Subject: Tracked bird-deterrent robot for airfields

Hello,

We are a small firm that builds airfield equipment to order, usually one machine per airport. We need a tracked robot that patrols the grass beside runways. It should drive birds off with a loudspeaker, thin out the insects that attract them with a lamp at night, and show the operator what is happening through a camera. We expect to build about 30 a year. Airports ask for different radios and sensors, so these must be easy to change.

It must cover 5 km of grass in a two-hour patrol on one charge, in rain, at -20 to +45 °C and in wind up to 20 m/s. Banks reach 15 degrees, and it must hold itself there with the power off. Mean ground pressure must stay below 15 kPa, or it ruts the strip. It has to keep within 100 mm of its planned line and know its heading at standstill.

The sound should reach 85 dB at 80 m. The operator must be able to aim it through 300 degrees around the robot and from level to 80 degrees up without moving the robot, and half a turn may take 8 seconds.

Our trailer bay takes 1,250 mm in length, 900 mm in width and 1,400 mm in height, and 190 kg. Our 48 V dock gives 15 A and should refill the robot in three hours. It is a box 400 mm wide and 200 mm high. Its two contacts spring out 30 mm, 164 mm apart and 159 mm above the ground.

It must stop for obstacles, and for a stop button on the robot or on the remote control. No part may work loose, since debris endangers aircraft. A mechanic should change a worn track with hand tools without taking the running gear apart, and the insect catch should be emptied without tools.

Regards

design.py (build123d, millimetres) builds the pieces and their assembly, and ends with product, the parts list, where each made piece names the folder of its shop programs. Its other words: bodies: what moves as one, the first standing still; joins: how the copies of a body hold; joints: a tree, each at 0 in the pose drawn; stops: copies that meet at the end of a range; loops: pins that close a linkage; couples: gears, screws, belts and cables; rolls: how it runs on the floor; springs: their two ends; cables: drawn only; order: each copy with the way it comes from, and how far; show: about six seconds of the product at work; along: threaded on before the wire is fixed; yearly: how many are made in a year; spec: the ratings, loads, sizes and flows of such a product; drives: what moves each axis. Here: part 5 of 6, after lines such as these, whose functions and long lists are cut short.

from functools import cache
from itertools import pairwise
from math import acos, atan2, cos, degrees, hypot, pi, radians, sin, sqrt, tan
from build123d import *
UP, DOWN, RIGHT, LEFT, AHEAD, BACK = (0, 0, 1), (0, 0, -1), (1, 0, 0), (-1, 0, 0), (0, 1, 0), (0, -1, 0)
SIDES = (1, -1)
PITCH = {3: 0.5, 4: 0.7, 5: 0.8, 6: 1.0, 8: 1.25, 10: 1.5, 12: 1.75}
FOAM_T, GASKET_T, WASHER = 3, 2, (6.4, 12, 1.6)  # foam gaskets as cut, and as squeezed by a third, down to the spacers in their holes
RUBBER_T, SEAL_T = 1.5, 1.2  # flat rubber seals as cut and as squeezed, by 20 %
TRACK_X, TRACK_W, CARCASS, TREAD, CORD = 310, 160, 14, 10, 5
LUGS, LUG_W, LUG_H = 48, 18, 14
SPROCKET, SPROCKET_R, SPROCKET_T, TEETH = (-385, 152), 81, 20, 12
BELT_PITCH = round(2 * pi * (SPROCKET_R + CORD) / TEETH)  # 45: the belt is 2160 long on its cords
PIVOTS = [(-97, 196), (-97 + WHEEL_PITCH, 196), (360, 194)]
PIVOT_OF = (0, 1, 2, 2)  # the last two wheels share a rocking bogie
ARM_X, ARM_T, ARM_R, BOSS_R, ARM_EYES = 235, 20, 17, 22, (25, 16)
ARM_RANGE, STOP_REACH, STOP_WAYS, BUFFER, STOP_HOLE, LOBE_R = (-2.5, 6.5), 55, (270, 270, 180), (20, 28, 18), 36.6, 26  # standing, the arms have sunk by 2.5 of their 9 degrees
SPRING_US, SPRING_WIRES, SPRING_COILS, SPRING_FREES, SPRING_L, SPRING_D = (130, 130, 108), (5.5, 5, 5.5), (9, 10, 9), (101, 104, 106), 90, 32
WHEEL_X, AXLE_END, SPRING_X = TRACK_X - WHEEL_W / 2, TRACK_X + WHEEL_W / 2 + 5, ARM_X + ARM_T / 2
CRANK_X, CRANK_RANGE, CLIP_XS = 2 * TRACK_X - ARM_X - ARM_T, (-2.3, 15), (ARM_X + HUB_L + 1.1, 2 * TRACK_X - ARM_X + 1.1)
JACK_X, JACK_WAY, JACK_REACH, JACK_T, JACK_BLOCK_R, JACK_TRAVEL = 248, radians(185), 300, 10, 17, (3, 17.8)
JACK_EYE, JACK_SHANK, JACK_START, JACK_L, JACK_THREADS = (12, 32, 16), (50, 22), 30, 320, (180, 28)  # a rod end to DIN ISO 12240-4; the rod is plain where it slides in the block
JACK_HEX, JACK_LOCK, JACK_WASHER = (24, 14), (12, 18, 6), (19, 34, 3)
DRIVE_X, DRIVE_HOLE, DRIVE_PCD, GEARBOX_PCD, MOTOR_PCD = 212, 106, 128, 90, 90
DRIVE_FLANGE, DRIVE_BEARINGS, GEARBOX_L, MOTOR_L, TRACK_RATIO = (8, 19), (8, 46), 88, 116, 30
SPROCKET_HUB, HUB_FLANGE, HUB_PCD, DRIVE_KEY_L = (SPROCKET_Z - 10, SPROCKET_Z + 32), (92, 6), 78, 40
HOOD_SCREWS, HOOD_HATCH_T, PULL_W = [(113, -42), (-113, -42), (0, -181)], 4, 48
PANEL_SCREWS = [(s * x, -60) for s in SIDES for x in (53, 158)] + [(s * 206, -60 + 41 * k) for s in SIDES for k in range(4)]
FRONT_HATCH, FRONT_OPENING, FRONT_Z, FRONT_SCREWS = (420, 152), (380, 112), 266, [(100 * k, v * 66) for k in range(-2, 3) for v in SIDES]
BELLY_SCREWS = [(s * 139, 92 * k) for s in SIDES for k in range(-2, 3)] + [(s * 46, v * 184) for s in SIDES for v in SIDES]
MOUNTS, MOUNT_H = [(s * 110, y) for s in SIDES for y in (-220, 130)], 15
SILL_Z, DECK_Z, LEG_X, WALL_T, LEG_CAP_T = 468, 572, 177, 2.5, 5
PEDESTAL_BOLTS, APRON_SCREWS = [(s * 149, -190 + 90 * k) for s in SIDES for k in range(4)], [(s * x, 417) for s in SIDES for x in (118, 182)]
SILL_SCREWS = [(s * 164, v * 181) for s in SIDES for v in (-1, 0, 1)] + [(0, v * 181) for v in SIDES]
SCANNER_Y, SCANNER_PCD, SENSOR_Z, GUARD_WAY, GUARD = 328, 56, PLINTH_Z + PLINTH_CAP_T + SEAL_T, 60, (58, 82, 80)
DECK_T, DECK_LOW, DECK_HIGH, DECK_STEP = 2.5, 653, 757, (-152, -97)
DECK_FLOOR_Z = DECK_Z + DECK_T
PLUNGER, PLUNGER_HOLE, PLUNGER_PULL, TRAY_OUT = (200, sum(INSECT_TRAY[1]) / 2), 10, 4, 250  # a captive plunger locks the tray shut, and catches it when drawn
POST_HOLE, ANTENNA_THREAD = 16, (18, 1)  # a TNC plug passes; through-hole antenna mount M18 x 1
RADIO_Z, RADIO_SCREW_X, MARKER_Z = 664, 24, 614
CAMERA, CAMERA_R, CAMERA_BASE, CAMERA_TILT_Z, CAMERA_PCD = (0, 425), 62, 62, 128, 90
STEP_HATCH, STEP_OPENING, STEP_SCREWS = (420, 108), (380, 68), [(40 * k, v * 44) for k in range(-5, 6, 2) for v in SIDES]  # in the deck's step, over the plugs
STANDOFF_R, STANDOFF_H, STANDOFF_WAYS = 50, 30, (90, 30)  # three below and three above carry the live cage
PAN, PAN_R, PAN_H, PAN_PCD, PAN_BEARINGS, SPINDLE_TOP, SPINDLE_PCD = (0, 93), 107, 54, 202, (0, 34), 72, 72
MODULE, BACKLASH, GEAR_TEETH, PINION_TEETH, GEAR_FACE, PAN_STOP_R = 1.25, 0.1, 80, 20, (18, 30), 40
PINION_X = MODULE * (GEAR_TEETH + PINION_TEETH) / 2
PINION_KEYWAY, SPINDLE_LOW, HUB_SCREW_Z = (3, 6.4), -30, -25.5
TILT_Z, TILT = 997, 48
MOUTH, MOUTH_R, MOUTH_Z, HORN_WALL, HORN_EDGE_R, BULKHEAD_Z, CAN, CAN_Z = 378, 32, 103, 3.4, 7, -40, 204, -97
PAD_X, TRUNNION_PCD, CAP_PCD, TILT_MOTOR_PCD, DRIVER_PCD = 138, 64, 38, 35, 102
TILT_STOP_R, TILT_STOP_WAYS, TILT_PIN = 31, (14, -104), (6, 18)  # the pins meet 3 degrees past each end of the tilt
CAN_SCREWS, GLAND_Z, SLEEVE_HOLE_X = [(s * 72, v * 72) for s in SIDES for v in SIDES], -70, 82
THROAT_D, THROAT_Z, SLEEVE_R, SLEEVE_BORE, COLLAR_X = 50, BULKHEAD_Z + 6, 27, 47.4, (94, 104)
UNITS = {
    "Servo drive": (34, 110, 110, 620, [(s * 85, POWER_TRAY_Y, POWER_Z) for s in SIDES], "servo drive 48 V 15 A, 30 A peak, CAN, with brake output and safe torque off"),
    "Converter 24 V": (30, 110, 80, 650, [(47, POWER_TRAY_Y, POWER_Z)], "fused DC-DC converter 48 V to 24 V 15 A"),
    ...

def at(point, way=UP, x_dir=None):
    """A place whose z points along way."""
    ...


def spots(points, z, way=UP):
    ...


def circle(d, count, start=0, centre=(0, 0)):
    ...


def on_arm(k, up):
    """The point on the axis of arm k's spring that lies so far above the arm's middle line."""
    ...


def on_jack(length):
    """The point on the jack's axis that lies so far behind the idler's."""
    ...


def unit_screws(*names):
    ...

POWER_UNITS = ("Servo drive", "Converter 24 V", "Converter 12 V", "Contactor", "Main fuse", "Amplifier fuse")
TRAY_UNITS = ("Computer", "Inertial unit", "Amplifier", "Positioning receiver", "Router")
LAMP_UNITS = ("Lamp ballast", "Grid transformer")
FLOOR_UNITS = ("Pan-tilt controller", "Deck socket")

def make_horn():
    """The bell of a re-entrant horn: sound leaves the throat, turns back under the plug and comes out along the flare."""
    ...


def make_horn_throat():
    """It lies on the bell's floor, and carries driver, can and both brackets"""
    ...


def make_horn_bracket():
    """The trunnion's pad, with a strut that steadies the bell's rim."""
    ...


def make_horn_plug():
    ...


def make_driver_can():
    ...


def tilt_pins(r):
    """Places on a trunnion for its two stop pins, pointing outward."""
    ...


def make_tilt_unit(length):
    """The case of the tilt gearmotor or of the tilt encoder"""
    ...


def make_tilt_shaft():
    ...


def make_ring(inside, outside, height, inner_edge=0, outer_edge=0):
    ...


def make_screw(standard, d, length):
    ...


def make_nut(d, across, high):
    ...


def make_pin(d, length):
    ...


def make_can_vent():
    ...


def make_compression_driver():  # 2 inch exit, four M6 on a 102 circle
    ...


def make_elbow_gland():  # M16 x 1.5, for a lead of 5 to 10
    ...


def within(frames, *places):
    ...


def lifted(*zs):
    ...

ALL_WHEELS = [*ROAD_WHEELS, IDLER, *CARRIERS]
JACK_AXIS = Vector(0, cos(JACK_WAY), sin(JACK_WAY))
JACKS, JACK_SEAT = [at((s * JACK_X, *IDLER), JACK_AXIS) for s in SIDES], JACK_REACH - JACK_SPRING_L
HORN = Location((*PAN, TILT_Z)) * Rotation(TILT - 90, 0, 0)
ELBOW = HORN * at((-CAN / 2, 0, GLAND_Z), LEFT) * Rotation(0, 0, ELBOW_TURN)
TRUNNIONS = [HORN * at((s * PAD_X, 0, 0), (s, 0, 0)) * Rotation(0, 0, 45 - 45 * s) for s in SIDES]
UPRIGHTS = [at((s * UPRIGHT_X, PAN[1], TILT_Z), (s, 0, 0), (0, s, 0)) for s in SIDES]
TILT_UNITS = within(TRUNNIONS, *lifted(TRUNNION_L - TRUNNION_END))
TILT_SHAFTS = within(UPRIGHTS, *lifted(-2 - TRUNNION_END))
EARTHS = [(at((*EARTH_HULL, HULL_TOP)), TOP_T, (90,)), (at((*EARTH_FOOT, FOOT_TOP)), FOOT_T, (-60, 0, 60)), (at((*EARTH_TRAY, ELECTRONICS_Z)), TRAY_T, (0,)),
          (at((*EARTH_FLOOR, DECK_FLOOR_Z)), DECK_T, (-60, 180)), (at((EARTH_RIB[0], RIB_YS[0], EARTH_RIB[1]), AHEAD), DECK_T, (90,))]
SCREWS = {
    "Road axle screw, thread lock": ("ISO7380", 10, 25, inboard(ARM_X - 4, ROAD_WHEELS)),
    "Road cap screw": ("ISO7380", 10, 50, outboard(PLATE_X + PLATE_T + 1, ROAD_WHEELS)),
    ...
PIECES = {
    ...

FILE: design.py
    "Tilt stop pin": (make_pin, TILT_PIN, within(TRUNNIONS, *tilt_pins(17)) + within(UPRIGHTS, Location((0, -TILT_STOP_R, -TILT_PIN[1] / 2)))),
    "Trunnion insert": (make_ring, (5, 6.08, 8), within(TRUNNIONS, *spots(circle(TRUNNION_PCD, 4, 45), COLLAR_X[0] + 8 - PAD_X, DOWN))),
    "Tilt motor": (make_tilt_unit, (96,), TILT_UNITS[:1]),
    "Tilt motor shaft": (make_tilt_shaft, (), TILT_SHAFTS[:1]),
    "Tilt encoder": (make_tilt_unit, (44,), TILT_UNITS[1:]),
    "Tilt encoder shaft": (make_tilt_shaft, (), TILT_SHAFTS[1:]),
    "Horn": (make_horn, (), [HORN]),
    "Horn throat": (make_horn_throat, (), [HORN]),
    "Horn bracket": (make_horn_bracket, (), [HORN, HORN * Rotation(0, 0, 180)]),
    "Horn plug": (make_horn_plug, (), [HORN]),
    "Compression driver": (make_compression_driver, (), within([HORN], *lifted(BULKHEAD_Z))),
    "Driver washer": (make_ring, WASHER, within([HORN], *spots(circle(DRIVER_PCD, 4, 45), THROAT_Z))),
    "Driver can": (make_driver_can, (), within([HORN], *lifted(CAN_Z))),
    "Can vent": (make_can_vent, (), within([HORN], at((0, -CAN / 2, GLAND_Z), BACK))),
    "Horn gland": (make_elbow_gland, (), [ELBOW]),
    "Gland nut": (make_nut, (16, 22, 4), within([HORN], at((3 - CAN / 2, 0, GLAND_Z), RIGHT))),
    **{name: (make_screw, screw[:3], screw[3]) for name, screw in SCREWS.items()},
}


def placed(name):
    make, sizes, places = PIECES[name]
    return [place * make(*sizes) for place in places]


if __name__ == "__main__":
    assembly = Compound(children=[
        *placed("Hull floor"),  # Hull floor
        *placed("Hull side"),  # Hull side
        *placed("Hull top"),  # Hull top
        *placed("Rear frame"),  # Rear frame
        *placed("Floor rail"),  # Floor rail
        *placed("Jack block"),  # Jack block
        *placed("Spring seat"),  # Spring seat
        *placed("Axle nut"),  # Axle nut
        *placed("Pivot doubler"),  # Pivot doubler
        *placed("Hood"),  # Hood
        *placed("Hood lip"),  # Hood lip
        *placed("Brow"),  # Brow
        *placed("Brow gusset"),  # Brow gusset
        *placed("Weld nut"),  # Weld nut
        *placed("Mount nut"),  # Mount nut
        *placed("Hatch nut"),  # Hatch nut
        *placed("Fan nut"),  # Fan nut
        *placed("Fan"),  # Fan
        *placed("Gasket stop"),  # Gasket stop
        *placed("Front gasket"),  # Front gasket
        *placed("Front hatch"),  # Front hatch
        *placed("Hood gasket"),  # Hood gasket
        *placed("Hood hatch"),  # Hood hatch
        *placed("Hatch pull"),  # Hatch pull
        *placed("Dock sensor"),  # Dock sensor
        *placed("Panel gasket"),  # Panel gasket
        *placed("End panel"),  # End panel
        *placed("Panel rib"),  # Panel rib
        *placed("Contact insulator"),  # Contact insulator
        *placed("Charging contact"),  # Charging contact
        *placed("Contact washer"),  # Contact washer
        *placed("Terminal sleeve"),  # Terminal sleeve
        *placed("Cable lug"),  # Cable lug
        *placed("Terminal washer"),  # Terminal washer
        *placed("Ultrasonic sensor"),  # Ultrasonic sensor
        *placed("Breather"),  # Breather
        *placed("Power switch"),  # Power switch
        *placed("Sensor seal"),  # Sensor seal
        *placed("Sensor nut"),  # Sensor nut
        *placed("Track belt"),  # Track belt
        *placed("Side plate"),  # Side plate
        *placed("Road wheel"),  # Road wheel
        *placed("Idler"),  # Idler
        *placed("Carrier roller"),  # Carrier roller
        *placed("Wheel bearing inner"),  # Wheel bearing inner
        *placed("Wheel bearing outer"),  # Wheel bearing outer
        *placed("Road axle"),  # Road axle
        *placed("Road axle washer"),  # Road axle washer
        *placed("Road axle cap"),  # Road axle cap
        *placed("Fixed axle"),  # Fixed axle
        *placed("Axle cap"),  # Axle cap
        *placed("Pivot axle"),  # Pivot axle
        *placed("Pivot circlip"),  # Pivot circlip
        *placed("Plate spacer"),  # Plate spacer
        *placed("Swing arm"),  # Swing arm
        *placed("Bogie arm"),  # Bogie arm
        *placed("Arm hub"),  # Arm hub
        *placed("Arm bush"),  # Arm bush
        *placed("Stop sleeve"),  # Stop sleeve
        *placed("Stop buffer"),  # Stop buffer
        *placed("Stop washer"),  # Stop washer
        *placed("Rear spring"),  # Rear spring
        *placed("Suspension spring"),  # Suspension spring
        *placed("Bogie spring"),  # Bogie spring
        *placed("Idler crank"),  # Idler crank
        *placed("Idler axle"),  # Idler axle
        *placed("Idler neck"),  # Idler neck
        *placed("Idler circlip"),  # Idler circlip
        *placed("Jack circlip"),  # Jack circlip
        *placed("Jack eye"),  # Jack eye
        *placed("Jack screw"),  # Jack screw
        *placed("Jack lock nut"),  # Jack lock nut
        *placed("Jack nut"),  # Jack nut
        *placed("Jack washer"),  # Jack washer
        *placed("Jack spring"),  # Jack spring
        *placed("Jack end nut"),  # Jack end nut
        *placed("Drive housing"),  # Drive housing
        *placed("Housing seal"),  # Housing seal
        *placed("Sealing washer"),  # Sealing washer
        *placed("Drive bearing inner"),  # Drive bearing inner
        *placed("Drive bearing outer"),  # Drive bearing outer
        *placed("Shaft seal"),  # Shaft seal
        *placed("Sprocket shaft"),  # Sprocket shaft
        *placed("Shaft circlip"),  # Shaft circlip
        *placed("Drive key"),  # Drive key
        *placed("Sprocket hub"),  # Sprocket hub
        *placed("Sprocket"),  # Sprocket
        *placed("Sprocket rim"),  # Sprocket rim
        *placed("End washer"),  # End washer
        *placed("Gearbox case"),  # Gearbox case
        *placed("Gearbox output"),  # Gearbox output
        *placed("Gearbox input"),  # Gearbox input
        *placed("Track motor"),  # Track motor
        *placed("Track motor rotor"),  # Track motor rotor
        *placed("Belly gasket"),  # Belly gasket
        *placed("Belly tray"),  # Belly tray
        *placed("Drain valve"),  # Drain valve
        *placed("Battery stud"),  # Battery stud
        *placed("Battery nut"),  # Battery nut
        *placed("Battery pad"),  # Battery pad
        *placed("Battery"),  # Battery
        *placed("Battery stop"),  # Battery stop
        *placed("Battery strap"),  # Battery strap
        *placed("Strap pad"),  # Strap pad
        *placed("Power tray"),  # Power tray
        *placed("Rubber mount"),  # Rubber mount
        *placed("Electronics tray"),  # Electronics tray
        *placed("Tray grommet"),  # Tray grommet
        *placed("Unit nut"),  # Unit nut
        *placed("Board standoff"),  # Board standoff
        *placed("Control board"),  # Control board
        *placed("Servo drive"),  # Servo drive
        *placed("Converter 24 V"),  # Converter 24 V
        *placed("Converter 12 V"),  # Converter 12 V
        *placed("Contactor"),  # Contactor
        *placed("Main fuse"),  # Main fuse
        *placed("Amplifier fuse"),  # Amplifier fuse
        *placed("Computer"),  # Computer
        *placed("Inertial unit"),  # Inertial unit
        *placed("Amplifier"),  # Amplifier
        *placed("Positioning receiver"),  # Positioning receiver
        *placed("Router"),  # Router
        *placed("Pan-tilt controller"),  # Pan-tilt controller
        *placed("Deck socket"),  # Deck socket
        *placed("Lamp ballast"),  # Lamp ballast
        *placed("Grid transformer"),  # Grid transformer
        *placed("Earth stud"),  # Earth stud
        *placed("Earth washer"),  # Earth washer
        *placed("Earth lug"),  # Earth lug
        *placed("Earth nut"),  # Earth nut
        *placed("Pedestal gasket"),  # Pedestal gasket
        *placed("Pedestal stop"),  # Pedestal stop
        *placed("Apron stop"),  # Apron stop
        *placed("Pedestal skin"),  # Pedestal skin
        *placed("Pedestal side"),  # Pedestal side
        *placed("Pedestal foot"),  # Pedestal foot
        *placed("Right rear leg"),  # Right rear leg
        *placed("Left rear leg"),  # Left rear leg
        *placed("Front leg"),  # Front leg
        *placed("Leg cap"),  # Leg cap
        *placed("Leg nut"),  # Leg nut
        *placed("Sill nut"),  # Sill nut
        *placed("Scanner plinth"),  # Scanner plinth
        *placed("Plinth cheek"),  # Plinth cheek
        *placed("Plinth cap"),  # Plinth cap
        *placed("Plinth seal"),  # Plinth seal
        *placed("Laser scanner"),  # Laser scanner
        *placed("Camera seal"),  # Camera seal
        *placed("Front camera"),  # Front camera
        *placed("Sill gasket"),  # Sill gasket
        *placed("Sill hatch"),  # Sill hatch
        *placed("Deck floor"),  # Deck floor
        *placed("Floor hatch nut"),  # Floor hatch nut
        *placed("Rear floor hatch"),  # Rear floor hatch
        *placed("Front floor hatch"),  # Front floor hatch
        *placed("Three-cable seal"),  # Three-cable seal
        *placed("Four-cable seal"),  # Four-cable seal
        *placed("Deck plug"),  # Deck plug
        *placed("Post grommet"),  # Post grommet
        *placed("Deck grommet"),  # Deck grommet
        *placed("Deck gland"),  # Deck gland
        *placed("Deck gland nut"),  # Deck gland nut
        *placed("Deck top"),  # Deck top
        *placed("Step nut"),  # Step nut
        *placed("Step gasket"),  # Step gasket
        *placed("Step hatch"),  # Step hatch
        *placed("Right deck wall"),  # Right deck wall
        *placed("Left deck wall"),  # Left deck wall
        *placed("Rear rib"),  # Rear rib
        *placed("Front rib"),  # Front rib
        *placed("Deck ledge"),  # Deck ledge
        *placed("Deck nut"),  # Deck nut
        *placed("Tray guide"),  # Tray guide
        *placed("Tray plunger"),  # Tray plunger
        *placed("Plunger pin"),  # Plunger pin
        *placed("Insect tray"),  # Insect tray
        *placed("Tray door"),  # Tray door
        *placed("Strut foot"),  # Strut foot
        *placed("Strut nut"),  # Strut nut
        *placed("Rear strut"),  # Rear strut
        *placed("Front strut"),  # Front strut
        *placed("Strut cap"),  # Strut cap
        *placed("Post foot"),  # Post foot
        *placed("Rear post"),  # Rear post
        *placed("Front post"),  # Front post
        *placed("Antenna cup"),  # Antenna cup
        *placed("Satellite antenna"),  # Satellite antenna
        *placed("Radio antenna"),  # Radio antenna
        *placed("Antenna nut"),  # Antenna nut
        *placed("Remote receiver"),  # Remote receiver
        *placed("Whip antenna"),  # Whip antenna
        *placed("Status lamp"),  # Status lamp
        *placed("Status lens"),  # Status lens
        *placed("Emergency stop button"),  # Emergency stop button
        *placed("Marker lamp"),  # Marker lamp
        *placed("Panel nut"),  # Panel nut
        *placed("Dome seal"),  # Dome seal
        *placed("Camera base"),  # Camera base
        *placed("Camera head"),  # Camera head
        *placed("Camera ball"),  # Camera ball
        *placed("Camera lens"),  # Camera lens
        *placed("Lamp base"),  # Lamp base
        *placed("Cage sleeve"),  # Cage sleeve
        *placed("Cage lock washer"),  # Cage lock washer
        *placed("Cage rod"),  # Cage rod
        *placed("Cage washer"),  # Cage washer
        *placed("Grid wire"),  # Grid wire
        *placed("Live wire"),  # Live wire
        *placed("Outer grid ring"),  # Outer grid ring
        *placed("Inner grid ring"),  # Inner grid ring
        *placed("Finger guard"),  # Finger guard
        *placed("Grid insulator"),  # Grid insulator
        *placed("Tube carrier"),  # Tube carrier
        *placed("Carrier insert"),  # Carrier insert
        *placed("Dusk sensor"),  # Dusk sensor
        *placed("Cap plate"),  # Cap plate
        *placed("Cap insert"),  # Cap insert
        *placed("Lamp cap"),  # Lamp cap
        *placed("Eye bolt"),  # Eye bolt
        *placed("Lamp socket"),  # Lamp socket
        *placed("Lamp tube"),  # Lamp tube
        *placed("Tube holder"),  # Tube holder
        *placed("Pan base"),  # Pan base
        *placed("Pan base seal"),  # Pan base seal
        *placed("Pan housing"),  # Pan housing
        *placed("Pan spindle"),  # Pan spindle
        *placed("Pan bearing inner"),  # Pan bearing inner
        *placed("Pan bearing outer"),  # Pan bearing outer
        *placed("Pan seal"),  # Pan seal
        *placed("Spindle circlip"),  # Spindle circlip
        *placed("Pan gear"),  # Pan gear
        *placed("Hub key"),  # Hub key
        *placed("Pan stop pin"),  # Pan stop pin
        *placed("Pan pinion"),  # Pan pinion
        *placed("Set screw, thread lock"),  # Set screw, thread lock
        *placed("Pan motor"),  # Pan motor
        *placed("Pan motor shaft"),  # Pan motor shaft
        *placed("Pan encoder"),  # Pan encoder
        *placed("Pan encoder hub"),  # Pan encoder hub
        *placed("Slip ring spacer"),  # Slip ring spacer
        *placed("Slip ring plate"),  # Slip ring plate
        *placed("Slip ring"),  # Slip ring
        *placed("Slip ring rotor"),  # Slip ring rotor
        *placed("Slip ring bush"),  # Slip ring bush
        *placed("Rain shield"),  # Rain shield
        *placed("Yoke bar"),  # Yoke bar
        *placed("Spindle grommet"),  # Spindle grommet
        *placed("Yoke upright"),  # Yoke upright
        *placed("Yoke gusset"),  # Yoke gusset
        *placed("Tilt bearing inner"),  # Tilt bearing inner
        *placed("Tilt bearing outer"),  # Tilt bearing outer
        *placed("Upright circlip"),  # Upright circlip
        *placed("Trunnion circlip"),  # Trunnion circlip
        *placed("Trunnion cap"),  # Trunnion cap
        *placed("Trunnion"),  # Trunnion
        *placed("Cap bush"),  # Cap bush
        *placed("Cap washer"),  # Cap washer
        *placed("Tilt stop pin"),  # Tilt stop pin
        *placed("Trunnion insert"),  # Trunnion insert
        *placed("Tilt motor"),  # Tilt motor
        *placed("Tilt motor shaft"),  # Tilt motor shaft
        *placed("Tilt encoder"),  # Tilt encoder
        *placed("Tilt encoder shaft"),  # Tilt encoder shaft
        *placed("Horn"),  # Horn
        *placed("Horn throat"),  # Horn throat
        *placed("Horn bracket"),  # Horn bracket
        *placed("Horn plug"),  # Horn plug
        *placed("Compression driver"),  # Compression driver
        *placed("Driver washer"),  # Driver washer
        *placed("Driver can"),  # Driver can
        *placed("Can vent"),  # Can vent
        *placed("Horn gland"),  # Horn gland
        *placed("Gland nut"),  # Gland nut
        *placed("Road axle screw, thread lock"),  # Road axle screw, thread lock
        *placed("Road cap screw"),  # Road cap screw
        *placed("Stop screw, thread lock"),  # Stop screw, thread lock
        *placed("Plate screw, thread lock"),  # Plate screw, thread lock
        *placed("Plate cap screw"),  # Plate cap screw
        *placed("Idler screw, thread lock"),  # Idler screw, thread lock
        *placed("Housing screw"),  # Housing screw
        *placed("Gearbox screw"),  # Gearbox screw
        *placed("Motor screw"),  # Motor screw
        *placed("Rim screw"),  # Rim screw
        *placed("Hub screw, thread lock"),  # Hub screw, thread lock
        *placed("Sprocket screw, thread lock"),  # Sprocket screw, thread lock
        *placed("Panel screw"),  # Panel screw
        *placed("Insulator screw"),  # Insulator screw
        *placed("Contact screw, thread lock"),  # Contact screw, thread lock
        *placed("Terminal screw"),  # Terminal screw
        *placed("Hatch screw, thread lock"),  # Hatch screw, thread lock
        *placed("Belly screw, thread lock"),  # Belly screw, thread lock
        *placed("Pull screw, thread lock"),  # Pull screw, thread lock
        *placed("Rail screw, thread lock"),  # Rail screw, thread lock
        *placed("Fan screw"),  # Fan screw
        *placed("Mount screw, thread lock"),  # Mount screw, thread lock
        *placed("Unit screw"),  # Unit screw
        *placed("Board screw"),  # Board screw
        *placed("Pedestal bolt, thread lock"),  # Pedestal bolt, thread lock
        *placed("Apron screw, thread lock"),  # Apron screw, thread lock
        *placed("Sill screw"),  # Sill screw
        *placed("Step screw"),  # Step screw
        *placed("Sensor screw"),  # Sensor screw
        *placed("Front camera screw"),  # Front camera screw
        *placed("Deck bolt, thread lock"),  # Deck bolt, thread lock
        *placed("Floor screw, thread lock"),  # Floor screw, thread lock
        *placed("Floor hatch screw, thread lock"),  # Floor hatch screw, thread lock
        *placed("Post screw, thread lock"),  # Post screw, thread lock
        *placed("Camera screw"),  # Camera screw
        *placed("Receiver screw"),  # Receiver screw
        *placed("Cage screw"),  # Cage screw
        *placed("Cap plate screw"),  # Cap plate screw
        *placed("Ballast screw"),  # Ballast screw
        *placed("Socket screw"),  # Socket screw
        *placed("Holder screw"),  # Holder screw
        *placed("Grid screw, thread lock"),  # Grid screw, thread lock
        *placed("Spider screw, thread lock"),  # Spider screw, thread lock
        *placed("Carrier screw"),  # Carrier screw
        *placed("Pan screw"),  # Pan screw
        *placed("Pan motor screw"),  # Pan motor screw
        *placed("Encoder screw"),  # Encoder screw
        *placed("Slip ring screw, thread lock"),  # Slip ring screw, thread lock
        *placed("Spindle screw"),  # Spindle screw
        *placed("Yoke screw"),  # Yoke screw
        *placed("Gusset screw"),  # Gusset screw
        *placed("Trunnion screw"),  # Trunnion screw
        *placed("Tilt unit screw"),  # Tilt unit screw
        *placed("Trunnion cap screw"),  # Trunnion cap screw
        *placed("Driver screw"),  # Driver screw
        *placed("Can screw"),  # Can screw
        *placed("Plug screw"),  # Plug screw
    ])


# ---------------------------------------------------------------- The product

def pick(name, *numbers):
    return [f"{name}-{n}" for n in numbers]


def every(*names):
    return [f"{name}-{n + 1}" for name in names for n in range(len(PIECES[name][2]))]


def side(s, *names, share=None):
    """The copies on the right (0) or left (1). share = (k, n): only the k-th of n equal sets."""
    k, n = share or (0, 1)
    return [copy for name in names for count in [len(PIECES[name][2]) // (2 * n)] for copy in every(name)[(s * n + k) * count:(s * n + k + 1) * count]]


def place_of(copy):
    name, _, number = copy.rpartition("-")
    return PIECES[name][2][int(number) - 1]


def way_of(copy, sign=1):
    return tuple(round(sign * v, 5) for v in Plane(place_of(copy)).z_dir)


def joined(how, firsts, seconds):
    """Joins each of the first copies to its second; fewer seconds are shared out evenly."""
    return [[a, seconds[k * len(seconds) // len(firsts)], how] for k, a in enumerate(firsts)]


def put(copies, way=None, travel=0):
    return [{"put": list(copies), **({"from": list(way), "travel": travel} if way else {})}]


def fit(copies, travel, sign=1):
    """Steps that put copies in along their own axes."""
    return [step for way in dict.fromkeys(way_of(c, sign) for c in copies) for step in put([c for c in copies if way_of(c, sign) == way], way, travel)]


def screw_in(copies):
    return fit(copies, SCREWS[copies[0].rpartition("-")[0]][2] + 4)


def aside(name, steps, way=None, travel=0):
    return [{"group": name, "steps": steps}, *put(["@" + name], way, travel)]


def rings(name, *numbers):
    return [ring for n in numbers for ring in (f"{name} inner-{n}", f"{name} outer-{n}")]


WHITE, DARK, BLACK, YELLOW, STEEL = "#dfe2e3 paint", "#3b3a3a paint", "#1d1e20 paint", "#f2b816 paint", "stainless steel"
S235, AL5052, AL6061, SS304, SS303, C45 = "mild steel S235", "aluminium 5052-H32", "aluminium 6061-T6", "stainless steel 304", "stainless steel 303", "steel C45"
MADE = [
    (S235, WHITE, "Hull floor", "Hull side", "Hull top", "Rear frame", "Floor rail", "Jack block", "Spring seat", "Pivot doubler", "Hood", "Hood lip", "Brow", "Brow gusset", "End panel", "Panel rib"),
    (AL5052, WHITE, "Pedestal skin", "Pedestal side", "Pedestal foot", "Right rear leg", "Left rear leg", "Front leg", "Leg cap", "Scanner plinth", "Plinth cheek", "Sill hatch", "Hood hatch", "Hatch pull", "Front hatch", "Belly tray"),
    (S235, "zinc steel", "Battery strap", "End washer"),
    (AL5052, WHITE, "Deck floor", "Deck top", "Right deck wall", "Left deck wall", "Rear rib", "Front rib", "Deck ledge", "Insect tray", "Tray door", "Tray guide", "Rain shield", "Rear strut", "Front strut", "Strut cap", "Strut foot", "Step hatch", "Rear floor hatch", "Front floor hatch"),
    (AL5052, "aluminium", "Power tray", "Electronics tray", "Battery stop", "Slip ring plate"),
    (AL5052, DARK, "Side plate"),
    (AL6061, WHITE, "Post foot", "Rear post", "Front post", "Antenna cup"),
    (AL6061, "#7f8d96 paint", "Pan base", "Pan housing"),
    (AL6061, "#2a2a2c aluminium", "Swing arm", "Bogie arm", "Idler crank", "Sprocket rim", "Drive housing", "Plate spacer", "Pan spindle", "Trunnion", "Trunnion cap"),
    (AL6061, "#2b2927 paint", "Yoke bar", "Yoke upright", "Yoke gusset"),
    (AL6061, "aluminium", "Axle cap", "Road axle cap"),
    (SS303, STEEL, "Fixed axle", "Road axle", "Idler axle", "Idler neck", "Arm hub", "Jack nut"),
    ("stainless steel 420", STEEL, "Pivot axle"),  # bar as sold, quenched and tempered to 700 MPa
    (SS304, STEEL, "Stop sleeve", "Cage rod", "Grid wire", "Live wire", "Outer grid ring", "Inner grid ring", "Finger guard"),
    (C45, "zinc steel", "Sprocket", "Sprocket hub", "Sprocket shaft", "Jack screw"),
    (C45, "blackened steel", "Pan gear", "Pan pinion"),
    ("spring steel", "zinc steel", "Rear spring", "Suspension spring", "Bogie spring", "Jack spring"),
    ("acetal (POM)", "black plastic", "Road wheel", "Idler", "Carrier roller"),
    ("brass C360", "brass", "Charging contact"),
    ("rubber EPDM", "black rubber", "Plinth seal", "Camera seal", "Dome seal", "Battery pad"),
    ("foam", "black rubber", "Hood gasket", "Front gasket", "Panel gasket", "Sill gasket", "Pedestal gasket", "Belly gasket", "Step gasket", "Strap pad"),  # closed-cell EPDM
    ("PA12", YELLOW, "Lamp base", "Lamp cap", "Cap plate", "Tube carrier"),
    ("PA12", WHITE, "Plinth cap"),
    ("ASA", "black plastic", "Horn"),
    ("PA12", BLACK, "Horn throat", "Horn bracket", "Horn plug", "Driver can", "Tube holder", "Contact insulator"),
    ("FR4", "green", "Control board"),
]


def thread(male, d, start, end, pitch=None):
    return {"male": male, "d": d, "pitch": pitch or PITCH[d], "from": list(start), "to": list(end)}


def tapped(d, points, z, end):
    return [thread(False, d, (*p, z), (*p, end)) for p in points]


def stem(d, length, pitch=1.5):
    return [thread(True, d, (0, 0, 0), (0, 0, -length), pitch)]


def bought(name, finish=None, grams=None, threads=None, **more):
    return {key: value for key, value in dict(bought=name, finish=finish, grams=grams, threads=threads, **more).items() if value}


GEARBOX = f"planetary gearbox {TRACK_RATIO}:1, 50 N m rated, 100 N m peak, keyed hollow output 25"
TRACK_MOTOR = "brushless servo motor 48 V 500 W 3000 rpm 1.6 N m, with 2 N m spring brake, hand release and 1024-line encoder"
PAN_MOTOR = "self-locking worm gear motor 24 V 30 W, 75:1, 5.3 N m at 22 rpm, with suppression"
TILT_MOTOR = "brushless planetary gear motor 24 V 30 W, 300:1, 15 N m, with 0.1 N m spring brake"
PTZ_CAMERA = "pan-tilt HD dome camera 12 V 12 W, IP66, with motors, encoders and slip ring"
PAN_ENCODER, TILT_ENCODER = "hollow-shaft absolute encoder 14 bit, 24 V", "absolute shaft encoder 14 bit, 24 V"
SLIP_RING_UNIT, PLUNGER_UNIT = "capsule slip ring 22 mm, 24 rings of 2 A, 240 V", "self-clinching spring plunger, knurled shank, pin 6, captive"
STATUS = "green LED status lamp 24 V 2 W, IP65"

RECEIVER = "remote-control and two-channel remote-stop receiver 24 V 2 W with whip antenna, IP66"
BOUGHT = {
    "Track belt": bought(f"rubber track belt {TRACK_W} x {BELT_PITCH} mm pitch x {LUGS}, steel corded", "#2b2c2f rubber", 7200, material="rubber NR"),
    "Weld nut": bought("weld nut DIN 929 M8", WHITE, 6, tapped(8, [(0, 0)], 0, 6.5), material=S235),
    "Leg nut": bought("self-clinching nut M8, knurled shank", "zinc steel", None, tapped(8, [(0, 0)], 5.5, -2.2), material=S235),
    **{name: bought(f"blind self-clinching nut M{d}", STEEL, None, tapped(d, [(0, 0)], -0.9, deep), material=SS304) for name, d, deep in (("Sill nut", 4, 8), ("Step nut", 4, 8), ("Hatch nut", 6, 10))},
    "Gasket stop": bought("spacer washer 6.4x12x2", STEEL, material=SS304), "Pedestal stop": bought("spacer washer 8.4x16x4", STEEL, material=SS304),
    "Apron stop": bought("spacer washer 6.4x12x4", STEEL, material=SS304), "Slip ring spacer": bought("round spacer 4.3x8x25", "aluminium", material=AL6061),
    "Battery stud": bought("STUD M6x16", STEEL), "Battery nut": bought("ISO7040 M6", STEEL), "Fan nut": bought("CLINCH M4"), "Contact washer": bought("ISO7089 M4", STEEL),
    "Drain valve": bought("umbrella drain valve 22", "black rubber", material="silicone"), "Fan": bought("ball-bearing fan 60x60x25, 12 V 3 W", "black plastic", 65),
    "Terminal sleeve": bought("brass spacer 5.3x10x9", "brass", material="brass C360"), "Cable lug": bought("crimp ring lug M5 for 4 mm2", "tin", material="copper"),
    "Terminal washer": bought("conical spring washer DIN 6796 M5", STEEL, material=SS304),
    "Earth stud": bought("STUD M5x16", STEEL), "Earth nut": bought("ISO7040 M5", STEEL), "Earth lug": bought("crimp ring lug M5 for 4 mm2", "tin", material="copper"),
    "Earth washer": bought("toothed washer DIN 6798 A M5", STEEL, material=SS304), "Cage lock washer": bought("toothed washer DIN 6798 A M6", STEEL, material=SS304),
    "Cage sleeve": bought("round spacer 6.4x10x14", STEEL, material=SS304), "Tray grommet": bought("oblong cable grommet 24 x 68", "black rubber", material="rubber EPDM"),
    "Deck plug": bought("keyed modular connector plug with coaxial, Ethernet and 10 A contacts and two latches, IP65", "#30343a plastic", 90, material="PA6"),
    "Tray plunger": bought(PLUNGER_UNIT, STEEL, 9, material=SS303), "Plunger pin": bought(PLUNGER_UNIT, STEEL, 12, material=SS303),
    "Grid insulator": bought("ribbed porcelain stand-off insulator 18x30, M4 at both ends, 5 kV", "white", 13, tapped(4, [(0, 0)], 0, 8) + tapped(4, [(0, 0)], STANDOFF_H, STANDOFF_H - 8), material="porcelain"),
    "Carrier insert": bought("knurled heat-set insert M4x8", "brass", None, tapped(4, [(0, 0)], 8, 0), material="brass C360"), "Dusk sensor": bought("dusk sensor 8 mm, IP67", "#8a7a30 plastic", 4),
    "Slip ring": bought(SLIP_RING_UNIT, "black plastic", 45), "Slip ring rotor": bought(SLIP_RING_UNIT, "black plastic", 20), "Slip ring bush": bought("rubber bush for an 8 stem in a 24 bore", "black rubber", material="rubber EPDM"),
    "Cap bush": bought("bonded rubber bush 4x9x7 with a steel sleeve", "black rubber", 1, material="rubber NBR"), "Tilt stop pin": bought("grooved pin ISO 8740 6x18", STEEL, material=SS303),
    "Can vent": bought("membrane vent plug 12, IP67", STEEL, 5), "Pan base seal": bought("ORING 185x2", "black rubber", material="rubber NBR"), "Deck gland": bought("GLAND M16", "#c9cccd plastic"),
    "Driver washer": bought("ISO7089 M6", STEEL), "Cage washer": bought("large washer ISO 7093 M6", STEEL, material=SS304), "Cap washer": bought("large washer ISO 7093 M4", STEEL, material=SS304),
    "Sealing washer": bought("bonded sealing washer M6, steel with an NBR lip", "zinc steel", material=S235), "Sensor seal": bought("flat seal 16x22x1.5", "black rubber", material="rubber EPDM"),
    "Unit nut": bought("CLINCH M4"), "Floor hatch nut": bought("CLINCH M4"), "Mount nut": bought("CLINCH M6"), "Strut nut": bought("CLINCH M6"), "Deck nut": bought("CLINCH M6"), "Board standoff": bought("STANDOFF M3x10"),
    "Sensor nut": bought("ISO4035 M16x1.5", STEEL), "Antenna nut": bought("ISO4035 M16x1.5", STEEL),
    "Axle nut": bought("weld nut DIN 929 M12", WHITE, 14, tapped(12, [(0, 0)], 0, 10), material=S235),
    "Jack eye": bought("rod end DIN ISO 12240-4 K M12, female, PTFE lined", STEEL, 115, tapped(12, [(0, 0)], JACK_SHANK[0], JACK_SHANK[0] - JACK_SHANK[1]), material=SS304),
    "Jack washer": bought("washer ISO 7089 18, 19x34x3", STEEL, material=SS304), "Jack circlip": bought("DIN6799 9", STEEL),
    "Jack lock nut": bought("ISO4035 M12", STEEL), "Jack end nut": bought("ISO7040 M12", STEEL),
    "Stop buffer": bought("rubber buffer sleeve 19.5x28x18, 90 Shore A", "black rubber", material="rubber NR"), "Stop washer": bought("ISO7089 M12", STEEL),
    **{f"{name} circlip": bought(f"circlip DIN 471 {size}, zinc flake coated", "zinc steel", grams, material="spring steel", flexible=True) for name, size, grams in (("Pivot", "18x1.2", 1.1), ("Idler", "20x1.2", 1.3), ("Trunnion", "20x1.2", 1.3))},
    "Upright circlip": bought("inverted circlip for bores JV 32x1.2, zinc flake coated", "zinc steel", 2.2, material="spring steel", flexible=True),
    "Panel nut": bought("panel nut M22x1.5", "black plastic", 3, [thread(False, 22, (0, 0, 0), (0, 0, 5), 1.5)], material="PA6"),
    "Road axle washer": bought("heavy washer DIN 6340 M10", "zinc steel", material=C45), "Cap insert": bought("knurled heat-set insert M6x10", "brass", None, tapped(6, [(0, 0)], 10, 0), material="brass C360"),
    "Trunnion insert": bought("knurled heat-set insert M5x8", "brass", None, tapped(5, [(0, 0)], 8, 0), material="brass C360"),
    "Pan stop pin": bought("grooved pin ISO 8740 6x14", STEEL, material=SS303), "Set screw, thread lock": bought("set screw DIN 913 M4x6", STEEL, None, [thread(True, 4, (0, 0, 0), (0, 0, 6))]),
    **{f"Wheel bearing {ring}": bought("sealed ball bearing 6004-2RS 20x42x12", "steel", material="bearing steel 100Cr6") for ring in ("inner", "outer")},
    **{f"Tilt bearing {ring}": bought("sealed ball bearing 6804-2RS 20x32x7", "steel", material="bearing steel 100Cr6") for ring in ("inner", "outer")},
    **{f"Drive bearing {ring}": bought("sealed ball bearing 6206 30x62x16", "steel", grams, material="bearing steel 100Cr6") for ring, grams in (("inner", 70), ("outer", 130))},
    **{f"Pan bearing {ring}": bought("sealed ball bearing 6908 40x62x12", "steel", grams, material="bearing steel 100Cr6") for ring, grams in (("inner", 42), ("outer", 70))},
    "Arm bush": bought("flanged plain bush 18x20x17", "bronze", 8, material="sintered bronze"),
    "Housing seal": bought("ORING 109x2.5", "black rubber", material="rubber NBR"),
    "Shaft seal": bought("double-lip shaft seal 40x62x7", "black rubber", 22, material="rubber NBR"), "Pan seal": bought("lip shaft seal 45x62x7", "black rubber", 18, material="rubber NBR"),
    "Shaft circlip": bought("circlip DIN 471 30x1.5", "blackened steel", 4, material="spring steel", flexible=True),
    "Spindle circlip": bought("circlip DIN 471 40x1.75", "blackened steel", 6, material="spring steel", flexible=True),
    "Drive key": bought(f"parallel key DIN 6885 A 8x7x{DRIVE_KEY_L}", "steel", 17, material=C45), "Hub key": bought("parallel key DIN 6885 A 8x7x18", "steel", 7, material=C45),
    "Gearbox case": bought(GEARBOX, "aluminium", 2300, tapped(6, circle(GEARBOX_PCD, 4, 45), 0, -14) + tapped(5, circle(MOTOR_PCD, 4, 45), -GEARBOX_L, 12 - GEARBOX_L)),
    "Gearbox output": bought(GEARBOX, "steel", 850), "Gearbox input": bought(GEARBOX, "steel", 130),
    "Track motor": bought(TRACK_MOTOR, BLACK, 2500), "Track motor rotor": bought(TRACK_MOTOR, "steel", 700),
    "Battery": bought("lithium iron phosphate battery 48 V 30 Ah with protection board, thermistor, heater, CAN, switch input and a fused charge port that is dead off the dock", "#27466e plastic", 16000),
    "Rubber mount": bought("rubber mount 20 x 15, M6 stud and M6 socket", "black rubber", 14, stem(6, 10, 1) + tapped(6, [(0, 0)], MOUNT_H, MOUNT_H - 8)),
    **{name: bought(unit[5], "#30343a paint" if name not in LAMP_UNITS else "black plastic", unit[3]) for name, unit in UNITS.items()},
    "Dock sensor": bought("infrared docking sensor 12 V", "#3a2622 plastic", 20),
    "Ultrasonic sensor": bought("ultrasonic obstacle sensor 12 V, M16, IP67", "#c9cccd plastic", 35, stem(16, 22)),
    "Power switch": bought("latching power switch 16 mm, 48 V 1 A, IP67", STEEL, 25, stem(16, 22)),
    "Breather": bought("membrane vent M16, IP67", "black plastic", 6, stem(16, 12)),
    "Laser scanner": bought("laser scanner 12 V 8 W, IP67", "#17181a plastic", 520, tapped(4, circle(SCANNER_PCD, 4, 45), 0, 9)),
    "Front camera": bought("driving camera 12 V 4 W, IP67", "#b9bfbd paint", 120),
    "Satellite antenna": bought("through-hole RTK satellite antenna, M18x1 stem with a TNC jack in its end", "#f1f1ee plastic", 170, stem(ANTENNA_THREAD[0], 18, ANTENNA_THREAD[1])),
    "Radio antenna": bought("fibreglass cellular antenna, M16 bulkhead", "#d5d9da plastic", 140, stem(16, 14)),
    "Remote receiver": bought(RECEIVER, "#d3d6d4 plastic", 320, [thread(False, 5, (s * RADIO_SCREW_X, 0, 40), (s * RADIO_SCREW_X, -10, 40)) for s in SIDES]),
    "Whip antenna": bought(RECEIVER, "black plastic", 15),
    "Status lamp": bought(STATUS, "black plastic", 50, stem(22, 20)), "Status lens": bought(STATUS, "#a9e3c0 plastic", 15),
    "Emergency stop button": bought("emergency stop button 22 mm, two channels, 24 V, IP65", "#d8321f plastic", 60, stem(22, 40)),
    "Marker lamp": bought("red LED marker lamp 24 V 1 W, IP67", "#f0564a plastic", 35, stem(22, 18)),
    "Camera base": bought(PTZ_CAMERA, "#d8e4e2 paint", 700, tapped(5, circle(CAMERA_PCD, 4, 45), 0, 10)), "Camera head": bought(PTZ_CAMERA, "#d8e4e2 paint", 450),
    "Camera ball": bought(PTZ_CAMERA, "#d8e4e2 paint", 520), "Camera lens": bought(PTZ_CAMERA, "#14161c plastic", 30),
    "Eye bolt": bought("ring bolt M6", "blackened steel", 14, stem(6, 13, 1)),
    "Lamp socket": bought("lamp holder, weatherproof", "white plastic", 55), "Lamp tube": bought("UV-A insect lamp tube 15 W, single-ended", "#d9c8ee plastic", 60, material="glass"),
    "Pan motor": bought(PAN_MOTOR, "aluminium", 400), "Pan motor shaft": bought(PAN_MOTOR, "steel", 70),
    "Pan encoder": bought(PAN_ENCODER, "black plastic", 70), "Pan encoder hub": bought(PAN_ENCODER, "aluminium", 45, [thread(False, 4, (-26, 0, HUB_SCREW_Z), (-20, 0, HUB_SCREW_Z))]),
    "Tilt motor": bought(TILT_MOTOR, "steel", 620, tapped(4, circle(TILT_MOTOR_PCD, 4, 45), 0, -9)), "Tilt motor shaft": bought(TILT_MOTOR, "steel", 85),
    "Tilt encoder": bought(TILT_ENCODER, "aluminium", 110, tapped(4, circle(TILT_MOTOR_PCD, 4, 45), 0, -9)), "Tilt encoder shaft": bought(TILT_ENCODER, "steel", 60),
    "Compression driver": bought("weatherproof compression driver loudspeaker 150 W 8 ohm, 2 inch exit", BLACK, 2400, tapped(6, circle(DRIVER_PCD, 4, 45), 0, -13)),
    "Three-cable seal": bought("split cable grommet 26, for cables of 4, 4 and 5", "black rubber", material="rubber EPDM"),
    "Four-cable seal": bought("split cable grommet 26, for cables of 4, 4, 5 and 5", "black rubber", material="rubber EPDM"),
    "Post grommet": bought("sleeve grommet 16 x 24, for a 4 mm cable", "black rubber", material="rubber EPDM"),
    "Deck grommet": bought("sleeve grommet 14 x 16, for cables of 5 and 3", "black rubber", material="rubber EPDM"), "Spindle grommet": bought("cable grommet 24 x 14, for a 9 mm cable", "black rubber", material="rubber EPDM"),
    "Horn gland": bought("elbow cable gland M16x1.5, 90 degrees, for a cable of 5 to 10, IP68", "#c9cccd plastic", 12, stem(16, 8), material="PA6"),
    **{name: bought("gland lock nut M16x1.5", "#c9cccd plastic", 2, [thread(False, 16, (0, 0, 0), (0, 0, 4), 1.5)], material="PA6") for name in ("Gland nut", "Deck gland nut")},
    **{name: bought(f"{standard} {'' if standard == 'TAPPING' else 'M'}{d}x{length:g}", STEEL, material=SS304) for name, (standard, d, length, places) in SCREWS.items()},
}
PLANNED_THREADS = {"Jack screw": [thread(True, 12, (0, 0, 0), (0, 0, JACK_THREADS[0])), thread(True, 12, (0, 0, JACK_L), (0, 0, JACK_L - JACK_THREADS[1]))], "Jack nut": tapped(12, [(0, 0)], -JACK_HEX[1], 0)}

NAMES, OUT = ("right", "left"), (RIGHT, LEFT)
WHEEL_NAMES = [*(f"road wheel {k + 1}" for k in range(4)), "idler", "rear carrier", "front carrier"]
ARM_NAMES = ("rear arm", "middle arm", "bogie")
wheel_copies = lambda s: side(s, "Road wheel", "Idler", "Carrier roller")
axle_copies = lambda s: side(s, "Road axle", "Idler axle", "Fixed axle")
arm_copies = lambda s: side(s, "Swing arm", "Bogie arm", "Idler crank")
ARM_SPRINGS = ("Rear spring", "Suspension spring", "Bogie spring")
JACK_COPIES = ("Jack screw", "Jack eye", "Jack lock nut", "Jack nut", "Jack washer", "Jack end nut")
BODIES, JOINTS, LOOPS, COUPLES, STOPS, SPRINGS, JOINS = {"hull": []}, [], [], [], [], [], []


def hinge(name, on, copies, point, axis, **more):
    BODIES[name] = copies
    JOINTS.append({"name": name, "type": "hinge", "on": on, "moves": name, "at": list(point), "axis": list(axis), **more})


for s, hand in enumerate(NAMES):
    x, sprocket = SIDES[s] * TRACK_X, f"{hand} sprocket"
    hinge(sprocket, "hull", side(s, "Sprocket", "Sprocket hub", "Hub screw, thread lock", "Sprocket shaft", "Shaft circlip", "Drive key", "Sprocket rim", "Rim screw", "End washer", "Sprocket screw, thread lock",
                                 "Drive bearing inner", "Gearbox output"), (x, *SPROCKET), LEFT)
    hinge(f"{hand} rotor", "hull", side(s, "Track motor rotor", "Gearbox input"), (x, *SPROCKET), LEFT)
    COUPLES.append({"follows": f"{hand} rotor", "drive": sprocket, "ratio": TRACK_RATIO, "between": side(s, "Gearbox input", "Gearbox output"), "unit": True})
    for k, name in enumerate(ARM_NAMES):
        carried = [copy for n, pivot in enumerate(PIVOT_OF) if pivot == k for copy in
                   side(s, "Road axle", "Road axle washer", "Road axle screw, thread lock", "Road axle cap", "Road cap screw", share=(n, 4)) + side(s, "Wheel bearing inner", share=(n, 7))]
        hinge(f"{hand} {name}", "hull", [arm_copies(s)[k], *side(s, "Arm hub", "Arm bush", share=(k, 4)), *carried], (x, *PIVOTS[k]), LEFT, range=list(ARM_RANGE))
        STOPS += [{"joint": f"{hand} {name}", "at": end, "between": [arm_copies(s)[k], side(s, "Stop buffer")[k]]} for end in ARM_RANGE]
        SPRINGS.append({"copy": side(s, *ARM_SPRINGS)[k], "from": [f"{hand} {name}", [SIDES[s] * SPRING_X, *on_arm(k, ARM_R)]],
                        "to": ["hull", [SIDES[s] * SPRING_X, *on_arm(k, ARM_R + SPRING_L)]]})
    crank, jack, on_rod = f"{hand} crank", f"{hand} jack", lambda length: [SIDES[s] * JACK_X, *on_jack(length)]
    hinge(crank, "hull", side(s, "Idler crank", "Idler axle", "Idler neck", "Idler screw, thread lock", "Idler circlip", "Jack circlip") + side(s, "Arm hub", "Arm bush", share=(3, 4))
          + side(s, "Wheel bearing inner", share=(4, 7)), (x, *PIVOTS[2]), LEFT, range=list(CRANK_RANGE))
    hinge(jack, crank, side(s, *JACK_COPIES), on_rod(0), LEFT)
    LOOPS.append({"type": "slot", "between": [jack, "hull"], "at": on_rod(JACK_REACH + JACK_T / 2), "axis": list(LEFT), "along": list(JACK_AXIS)})
    STOPS += [{"joint": crank, "at": end, "between": side(s, name, "Jack block")} for end, name in zip(CRANK_RANGE, ("Jack nut", "Jack end nut"))]
    SPRINGS.append({"copy": side(s, "Jack spring")[0], "from": [jack, on_rod(JACK_SEAT)], "to": ["hull", on_rod(JACK_REACH)]})
    for k, name in enumerate(WHEEL_NAMES):
        outers = side(s, "Wheel bearing outer", share=(k, 7))
        hinge(f"{hand} {name}", f"{hand} {ARM_NAMES[PIVOT_OF[k]]}" if k < 4 else crank if k == 4 else "hull", [wheel_copies(s)[k], *outers], (x, *ALL_WHEELS[k]), LEFT)
        COUPLES.append({"follows": f"{hand} {name}", "drive": sprocket, "between": [wheel_copies(s)[k], *side(s, "Sprocket")], "belt": side(s, "Track belt")[0]})
        JOINS += joined("press", outers, wheel_copies(s)[k:k + 1])
        JOINS += joined("press", side(s, "Wheel bearing inner", share=(k, 7)), axle_copies(s)[k:k + 1])  # a push fit, between the axle's shoulder and its cap
    JOINS += (joined("press", side(s, "Arm hub"), arm_copies(s)) + joined("press", side(s, "Arm bush"), side(s, "Arm hub")) + joined("press", side(s, "Stop buffer"), side(s, "Stop sleeve"))
              + joined("snap", side(s, "Pivot circlip"), side(s, "Pivot axle")) + joined("snap", side(s, "Idler circlip", "Jack circlip"), side(s, "Idler axle")))

HORN_COPIES = every("Horn", "Horn throat", "Horn bracket", "Gland nut", "Horn plug", "Plug screw", "Compression driver", "Driver washer", "Driver screw", "Driver can", "Can vent", "Can screw", "Horn gland", "Trunnion", "Trunnion insert", "Trunnion screw",
                    "Tilt motor", "Tilt encoder", "Tilt unit screw", "Tilt bearing inner", "Trunnion circlip") + pick("Tilt stop pin", 1, 2, 3, 4)
hinge("horn pan", "hull", every("Pan spindle", "Pan bearing inner", "Spindle circlip", "Pan gear", "Pan encoder hub", "Rain shield", "Yoke bar", "Spindle grommet", "Spindle screw", "Yoke upright", "Yoke gusset", "Yoke screw",
                                "Gusset screw", "Tilt bearing outer", "Upright circlip", "Trunnion cap", "Trunnion cap screw", "Cap bush", "Cap washer", "Tilt motor shaft", "Tilt encoder shaft", "Hub key", "Slip ring rotor", "Slip ring bush")
      + ["Pan stop pin-2", "Set screw, thread lock-2", "Tilt stop pin-5", "Tilt stop pin-6"],
      (*PAN, DECK_LOW), UP, range=[-165, 165])
hinge("pan pinion", "hull", every("Pan pinion", "Pan motor shaft") + ["Set screw, thread lock-1"], (PAN[0] + PINION_X, PAN[1], DECK_LOW), UP)
hinge("horn tilt", "horn pan", HORN_COPIES, (*PAN, TILT_Z), RIGHT, range=[-TILT, 90 - TILT])
hinge("camera pan", "hull", every("Camera head"), (*CAMERA, DECK_LOW), UP, range=[-175, 175])
hinge("camera tilt", "camera pan", every("Camera ball", "Camera lens"), (*CAMERA, DECK_LOW + SEAL_T + CAMERA_TILT_Z), RIGHT, range=[-15, 75])
COUPLES.append({"follows": "pan pinion", "drive": "horn pan", "ratio": -GEAR_TEETH / PINION_TEETH, "between": ["Pan pinion-1", "Pan gear-1"]})
BODIES |= {"tray plunger": every("Plunger pin"), "insect tray": every("Insect tray", "Tray door")}
JOINTS += [{"name": "tray plunger", "type": "slide", "on": "hull", "moves": "tray plunger", "at": [*PLUNGER, DECK_Z], "axis": list(DOWN), "range": [0, PLUNGER_PULL], "holds_by": every("Plunger pin", "Tray plunger")},
           {"name": "insect tray", "type": "slide", "on": "hull", "moves": "insect tray", "at": [*PLUNGER, DECK_FLOOR_Z], "axis": list(RIGHT), "range": [0, TRAY_OUT], "after": {"tray plunger": PLUNGER_PULL},
            "comes_out": True, "holds_by": every("Plunger pin", "Insect tray")}]

# Hull, pedestal, deck, struts and posts are MIG and TIG welded, then coated; the grid's wires are resistance welded to their rings.
# Hull and pedestal are welded tight along every seam, but only the seams that hold them together are listed
WELDS = [(("Hull side",), "Hull floor"), (("Hull side",), "Hull top"), (("Hull side",), "Rear frame"), (("Hull side",), "Hood"), (("Hull side",), "Brow"), (("Floor rail", "Rear frame", "Hull top"), "Hull floor"),
         (("Weld nut",), "Hull top"), (("Jack block", "Spring seat", "Axle nut", "Pivot doubler"), "Hull side"), (("Hood lip",), "Brow"), (("Hood lip",), "Hood"), (("Brow",), "Rear frame"), (("Brow gusset",), "Brow"), (("Brow gusset",), "Hull side"),
         (("Pedestal side", "Right rear leg", "Left rear leg", "Front leg", "Scanner plinth"), "Pedestal skin"), (("Pedestal side", "Scanner plinth"), "Pedestal foot"), (("Front leg",), "Pedestal side"),
         (("Plinth cheek",), "Scanner plinth"), (("Right deck wall", "Left deck wall", "Rear rib", "Front rib"), "Deck top"), (("Right deck wall",), "Left deck wall"),
         (("Deck ledge", "Rear rib", "Front rib"), "Right deck wall"), (("Deck ledge", "Rear rib", "Front rib"), "Left deck wall"), (("Tray door",), "Insect tray"),
         (("Tray guide",), "Deck floor"), (("Hatch pull",), "Hood hatch"), (("Panel rib",), "End panel")]
HOOD_NUTS, FLOOR_NUTS, TOP_NUTS = every("Hatch nut")[:len(HOOD_SCREWS)], every("Hatch nut")[len(HOOD_SCREWS):-len(APRON_SCREWS)], every("Hatch nut")[-len(APRON_SCREWS):]
UNIT_COUNTS = [len(unit_screws(*names)) for names in (POWER_UNITS, TRAY_UNITS, FLOOR_UNITS)]
JOINS += [join for firsts, second in WELDS for first in firsts for join in joined("weld", every(first), every(second))]
JOINS += (joined("weld", every("Leg cap"), ["Right rear leg-1", "Front leg-1", "Left rear leg-1", "Front leg-2"]) + joined("weld", every("Right rear leg", "Left rear leg"), every("Pedestal side"))
          + [join for name in ("Post foot", "Antenna cup") for join in joined("weld", every(name), every("Rear post", "Front post"))]
          + [[wire, ring, "weld"] for wires, name in (("Grid wire", "Outer grid ring"), ("Live wire", "Inner grid ring"), ("Finger guard", "Outer grid ring")) for wire in every(wires) for ring in every(name)]
          + [join for name in ("Strut cap", "Strut foot") for join in joined("weld", every(name), every("Rear strut", "Front strut"))] + joined("press", every("Strut nut"), every("Strut foot"))
          + joined("press", every("Unit nut"), [name for name, count in zip(every("Power tray", "Electronics tray", "Deck floor"), UNIT_COUNTS) for _ in range(count)]) + joined("press", every("Mount nut", "Fan nut") + TOP_NUTS, every("Hull top"))
          + joined("glue", every("Hood gasket", "Front gasket", "Panel gasket", "Sill gasket", "Pedestal gasket", "Belly gasket"), every("Hood", "Hull floor", "Rear frame", "Pedestal skin", "Hull top", "Hull floor"))
          + joined("press", HOOD_NUTS, every("Hood")) + joined("press", FLOOR_NUTS, every("Hull floor")) + joined("press", every("Deck nut"), every("Rear rib", "Front rib", "Deck ledge")) + joined("press", every("Tray plunger", "Floor hatch nut"), every("Deck floor"))
          + joined("press", every("Battery stud", "Drain valve"), every("Belly tray")) + joined("glue", every("Strap pad"), every("Battery strap")) + joined("glue", every("Dusk sensor", "Can vent"), every("Lamp cap", "Driver can"))
          + joined("press", every("Tilt stop pin"), [*pick("Trunnion", 1, 1, 2, 2), *every("Yoke upright")]) + joined("press", every("Cap bush"), every("Trunnion cap"))
          + joined("press", every("Slip ring bush") * 2, every("Pan spindle", "Slip ring rotor"))
          + joined("press", every("Leg nut"), every("Leg cap")) + joined("press", every("Sill nut")[:-2], every("Pedestal skin")) + joined("press", every("Sill nut")[-2:], every("Scanner plinth")) + joined("glue", every("Battery pad"), every("Belly tray"))
          + joined("press", every("Earth stud"), every("Hull top", "Pedestal foot", "Electronics tray", "Deck floor", "Rear rib"))
          + joined("press", every("Step nut"), every("Deck top")) + joined("glue", every("Step gasket"), every("Deck top")) + joined("snap", every("Deck plug"), every("Deck socket"))
          + joined("press", every("Board standoff", "Tray grommet"), every("Electronics tray")) + joined("glue", every("Dock sensor"), every("Hood lip"))
          + joined("glue", every("Charging contact"), every("Contact insulator")) + joined("glue", every("Contact insulator"), every("End panel"))  # elastic sealant; screws hold both
          + joined("press", every("Drive bearing inner"), every("Sprocket shaft")) + joined("press", every("Drive bearing outer"), every("Drive housing")) + joined("press", every("Shaft seal"), every("Drive housing"))
          + joined("snap", every("Shaft circlip", "Spindle circlip", "Trunnion circlip", "Upright circlip"), every("Sprocket shaft", "Pan spindle", "Trunnion", "Yoke upright"))
          + joined("press", every("Drive key"), every("Sprocket shaft")) + joined("press", every("Hub key"), every("Pan spindle"))
          + joined("press", every("Pan bearing inner"), every("Pan spindle")) + joined("press", every("Pan bearing outer", "Pan seal"), ["Pan base-1", "Pan housing-1", "Pan housing-1"])
          + joined("press", every("Pan stop pin"), every("Pan base", "Pan gear")) + joined("press", every("Tilt bearing inner"), every("Trunnion")) + joined("press", every("Tilt bearing outer"), every("Yoke upright"))
          + joined("press", every("Trunnion insert"), every("Horn throat")) + joined("press", every("Cap insert"), every("Tube carrier")) + joined("press", every("Carrier insert"), every("Cap plate"))
          + joined("press", every("Lamp tube"), every("Lamp socket"))  # its pins plug into the holder's spring contacts
          + joined("press", every("Three-cable seal", "Four-cable seal"), every("Deck floor")) + joined("press", every("Post grommet", "Deck grommet"), every("Deck top")) + joined("press", every("Spindle grommet"), every("Yoke bar")))


def earth_stud(k):
    return fit(pick("Earth stud", k + 1), 20, -1)


def earth_steps(k, path=((0, 0, 16),)):
    """The toothed washer, the lugs and the nut of one earth stud."""
    first = sum(len(ways) for place, t, ways in EARTHS[:k])
    stack = pick("Earth washer", k + 1) + every("Earth lug")[first:first + len(EARTHS[k][2])] + pick("Earth nut", k + 1)
    return [{"put": [copy], "path": [list(move) for move in path]} for copy in stack]


def hull_steps():
    return (put(every("Hull floor")) + fit(FLOOR_NUTS, 20) + put(every("Floor rail"), UP, 300) + put(every("Rear frame"), UP, 300)
            + [step for s in (0, 1) for step in aside(f"{NAMES[s]} hull side", put(side(s, "Hull side")) + put(side(s, "Jack block", "Spring seat"), OUT[s], 40) + fit(side(s, "Axle nut", "Pivot doubler"), 20), OUT[s], 40)]
            + aside("hull top", put(every("Hull top")) + fit(every("Weld nut", "Mount nut", "Fan nut") + TOP_NUTS, 20) + earth_stud(0), UP, 40) + put(every("Brow"), BACK, 80) + put(every("Hood lip"), BACK, 80)
            + aside("hood", put(every("Hood")) + fit(HOOD_NUTS, 20), UP, 140) + put(every("Brow gusset"), BACK, 40))


def rim_steps(s, k):
    """The sprocket's inner (0) or outer (1) rim."""
    return fit(side(s, "Sprocket rim", share=(k, 2)), 80 if k else 20) + screw_in(side(s, "Rim screw", share=(k, 2)))


def drive_steps(s):
    out, into, one = OUT[s], OUT[1 - s], s + 1
    sprocket = put(side(s, "Sprocket")) + put(side(s, "Sprocket hub"), out, 40) + screw_in(side(s, "Hub screw, thread lock")) + rim_steps(s, 0)
    motor = put(side(s, "Gearbox case", "Gearbox output", "Gearbox input")) + put(side(s, "Track motor", "Track motor rotor"), into, 50) + screw_in(side(s, "Motor screw"))
    # The outer bearing is pressed onto the bare shaft, up to its collar, and goes into the housing under a sleeve on its outer ring.
    # The inner one follows under a sleeve on both its rings, while the shaft's outer end stands on the anvil: no force passes through the balls.
    shaft = put(side(s, "Sprocket shaft")) + put(rings("Drive bearing", 2 * one), into, 120)
    steps = (put(side(s, "Drive housing")) + aside(f"{NAMES[s]} shaft with bearing", shaft, out, 130)
             + put(rings("Drive bearing", 2 * one - 1), into, 80) + put(side(s, "Shaft circlip"), into, 60) + put(side(s, "Shaft seal"), out, 70)
             + put(side(s, "Drive key"), AHEAD, 80) + aside(f"{NAMES[s]} gearmotor", motor, into, 60) + put(side(s, "Sealing washer"), out, 70) + screw_in(side(s, "Gearbox screw"))
             + put(side(s, "Housing seal"), into, 230))
    return (aside(f"{NAMES[s]} drive", steps, out, 240) + screw_in(side(s, "Housing screw")) + aside(f"{NAMES[s]} sprocket wheel", sprocket, out, 80)
            + put(side(s, "End washer"), out, 40) + screw_in(side(s, "Sprocket screw, thread lock")))


def running_gear_steps(s):
    out, into = OUT[s], OUT[1 - s]
    wheel = lambda k, way: aside(f"{NAMES[s]} {WHEEL_NAMES[k]} with bearings", put(wheel_copies(s)[k:k + 1]) + put(rings("Wheel bearing", 14 * s + 2 * k + 1), into, 20)
                                 + put(rings("Wheel bearing", 14 * s + 2 * k + 2), out, 20), way, 140)
    lever = lambda k, way: put(arm_copies(s)[k:k + 1]) + put(side(s, "Arm hub", share=(k, 4)), way, 30) + fit(side(s, "Arm bush", share=(k, 4)), 20)
    steps = put(side(s, "Fixed axle", "Pivot axle", "Plate spacer"), out, 30)
    for k, name in enumerate(ARM_NAMES):
        own = lambda piece: [copy for copy, pivot in zip(side(s, piece), PIVOT_OF) if pivot == k]
        axles = put(own("Road axle"), out, 30) + put(own("Road axle washer"), into, 10) + screw_in(own("Road axle screw, thread lock"))
        steps += aside(f"{NAMES[s]} {name} with axles", lever(k, out) + axles, out, 180)
    # The springs go in while the arms hang free; a clamp lifts each arm until its stop is screwed in.
    steps += put(side(s, *ARM_SPRINGS), out, 160)
    for k, name in enumerate(ARM_NAMES):
        steps += aside(f"{NAMES[s]} {name} stop", put(side(s, "Stop sleeve", share=(k, 3))) + put(side(s, "Stop buffer", share=(k, 3)), out, 20), out, 50)
    tail, eye = way_of("Jack screw-1"), way_of("Jack screw-1", -1)
    jack = (put(side(s, "Jack screw")) + [step for copy in side(s, "Jack nut", "Jack lock nut", "Jack eye") for step in put([copy], eye, JACK_L)]
            + put(side(s, "Jack washer"), tail, JACK_L) + put(side(s, "Jack spring"), tail, JACK_L))
    crank = (lever(3, into) + put(side(s, "Idler axle"), into, 30) + put(side(s, "Idler neck"), out, 10) + screw_in(side(s, "Idler screw, thread lock"))
             + wheel(4, into) + put(side(s, "Idler circlip"), into, 30))
    return (steps + fit(side(s, "Stop washer"), 10) + screw_in(side(s, "Stop screw, thread lock")) + aside(f"{NAMES[s]} jack with spring", jack, eye, 60) + put(side(s, "Jack end nut"), tail, 30)
            + [step for k in (0, 1, 2, 3, 5, 6) for step in wheel(k, out)] + aside(f"{NAMES[s]} crank with idler", crank, out, 170) + put(side(s, "Jack circlip"), UP, 90)
            + put(side(s, "Pivot circlip"), out, 90) + put(side(s, "Road axle cap", "Axle cap"), out, 40) + screw_in(side(s, "Road cap screw"))
            # The jack's nuts are run forward to the rod end, which unloads the spring and lets the crank swing back by 44 degrees. The endless belt then slips over the wheels from outside,
            # the outer rim follows, and the nut is run back until its sleeve is 3 from the block, and locked. A belt is changed in the same way, with nothing unhooked.
            + [{"put": side(s, "Track belt"), "in_place": "wound"}] + rim_steps(s, 1)
            + put(side(s, "Side plate"), out, 20) + screw_in(side(s, "Plate screw, thread lock")) + screw_in(side(s, "Plate cap screw")))


def unit_share(name, k):
    """The units' nuts or screws on the power tray (0), the electronics tray (1) or the deck floor (2)."""
    return every(name)[sum(UNIT_COUNTS[:k]):sum(UNIT_COUNTS[:k + 1])]


def gasket_steps(name, screws, travel):
    """A gasket, and the stops that lie in its holes."""
    start = [HOOD_SCREWS, FRONT_SCREWS, PANEL_SCREWS, SILL_SCREWS, BELLY_SCREWS, STEP_SCREWS]
    first = sum(map(len, start[:start.index(screws)]))
    return fit(every(name), travel) + fit(every("Gasket stop")[first:first + len(screws)], travel)
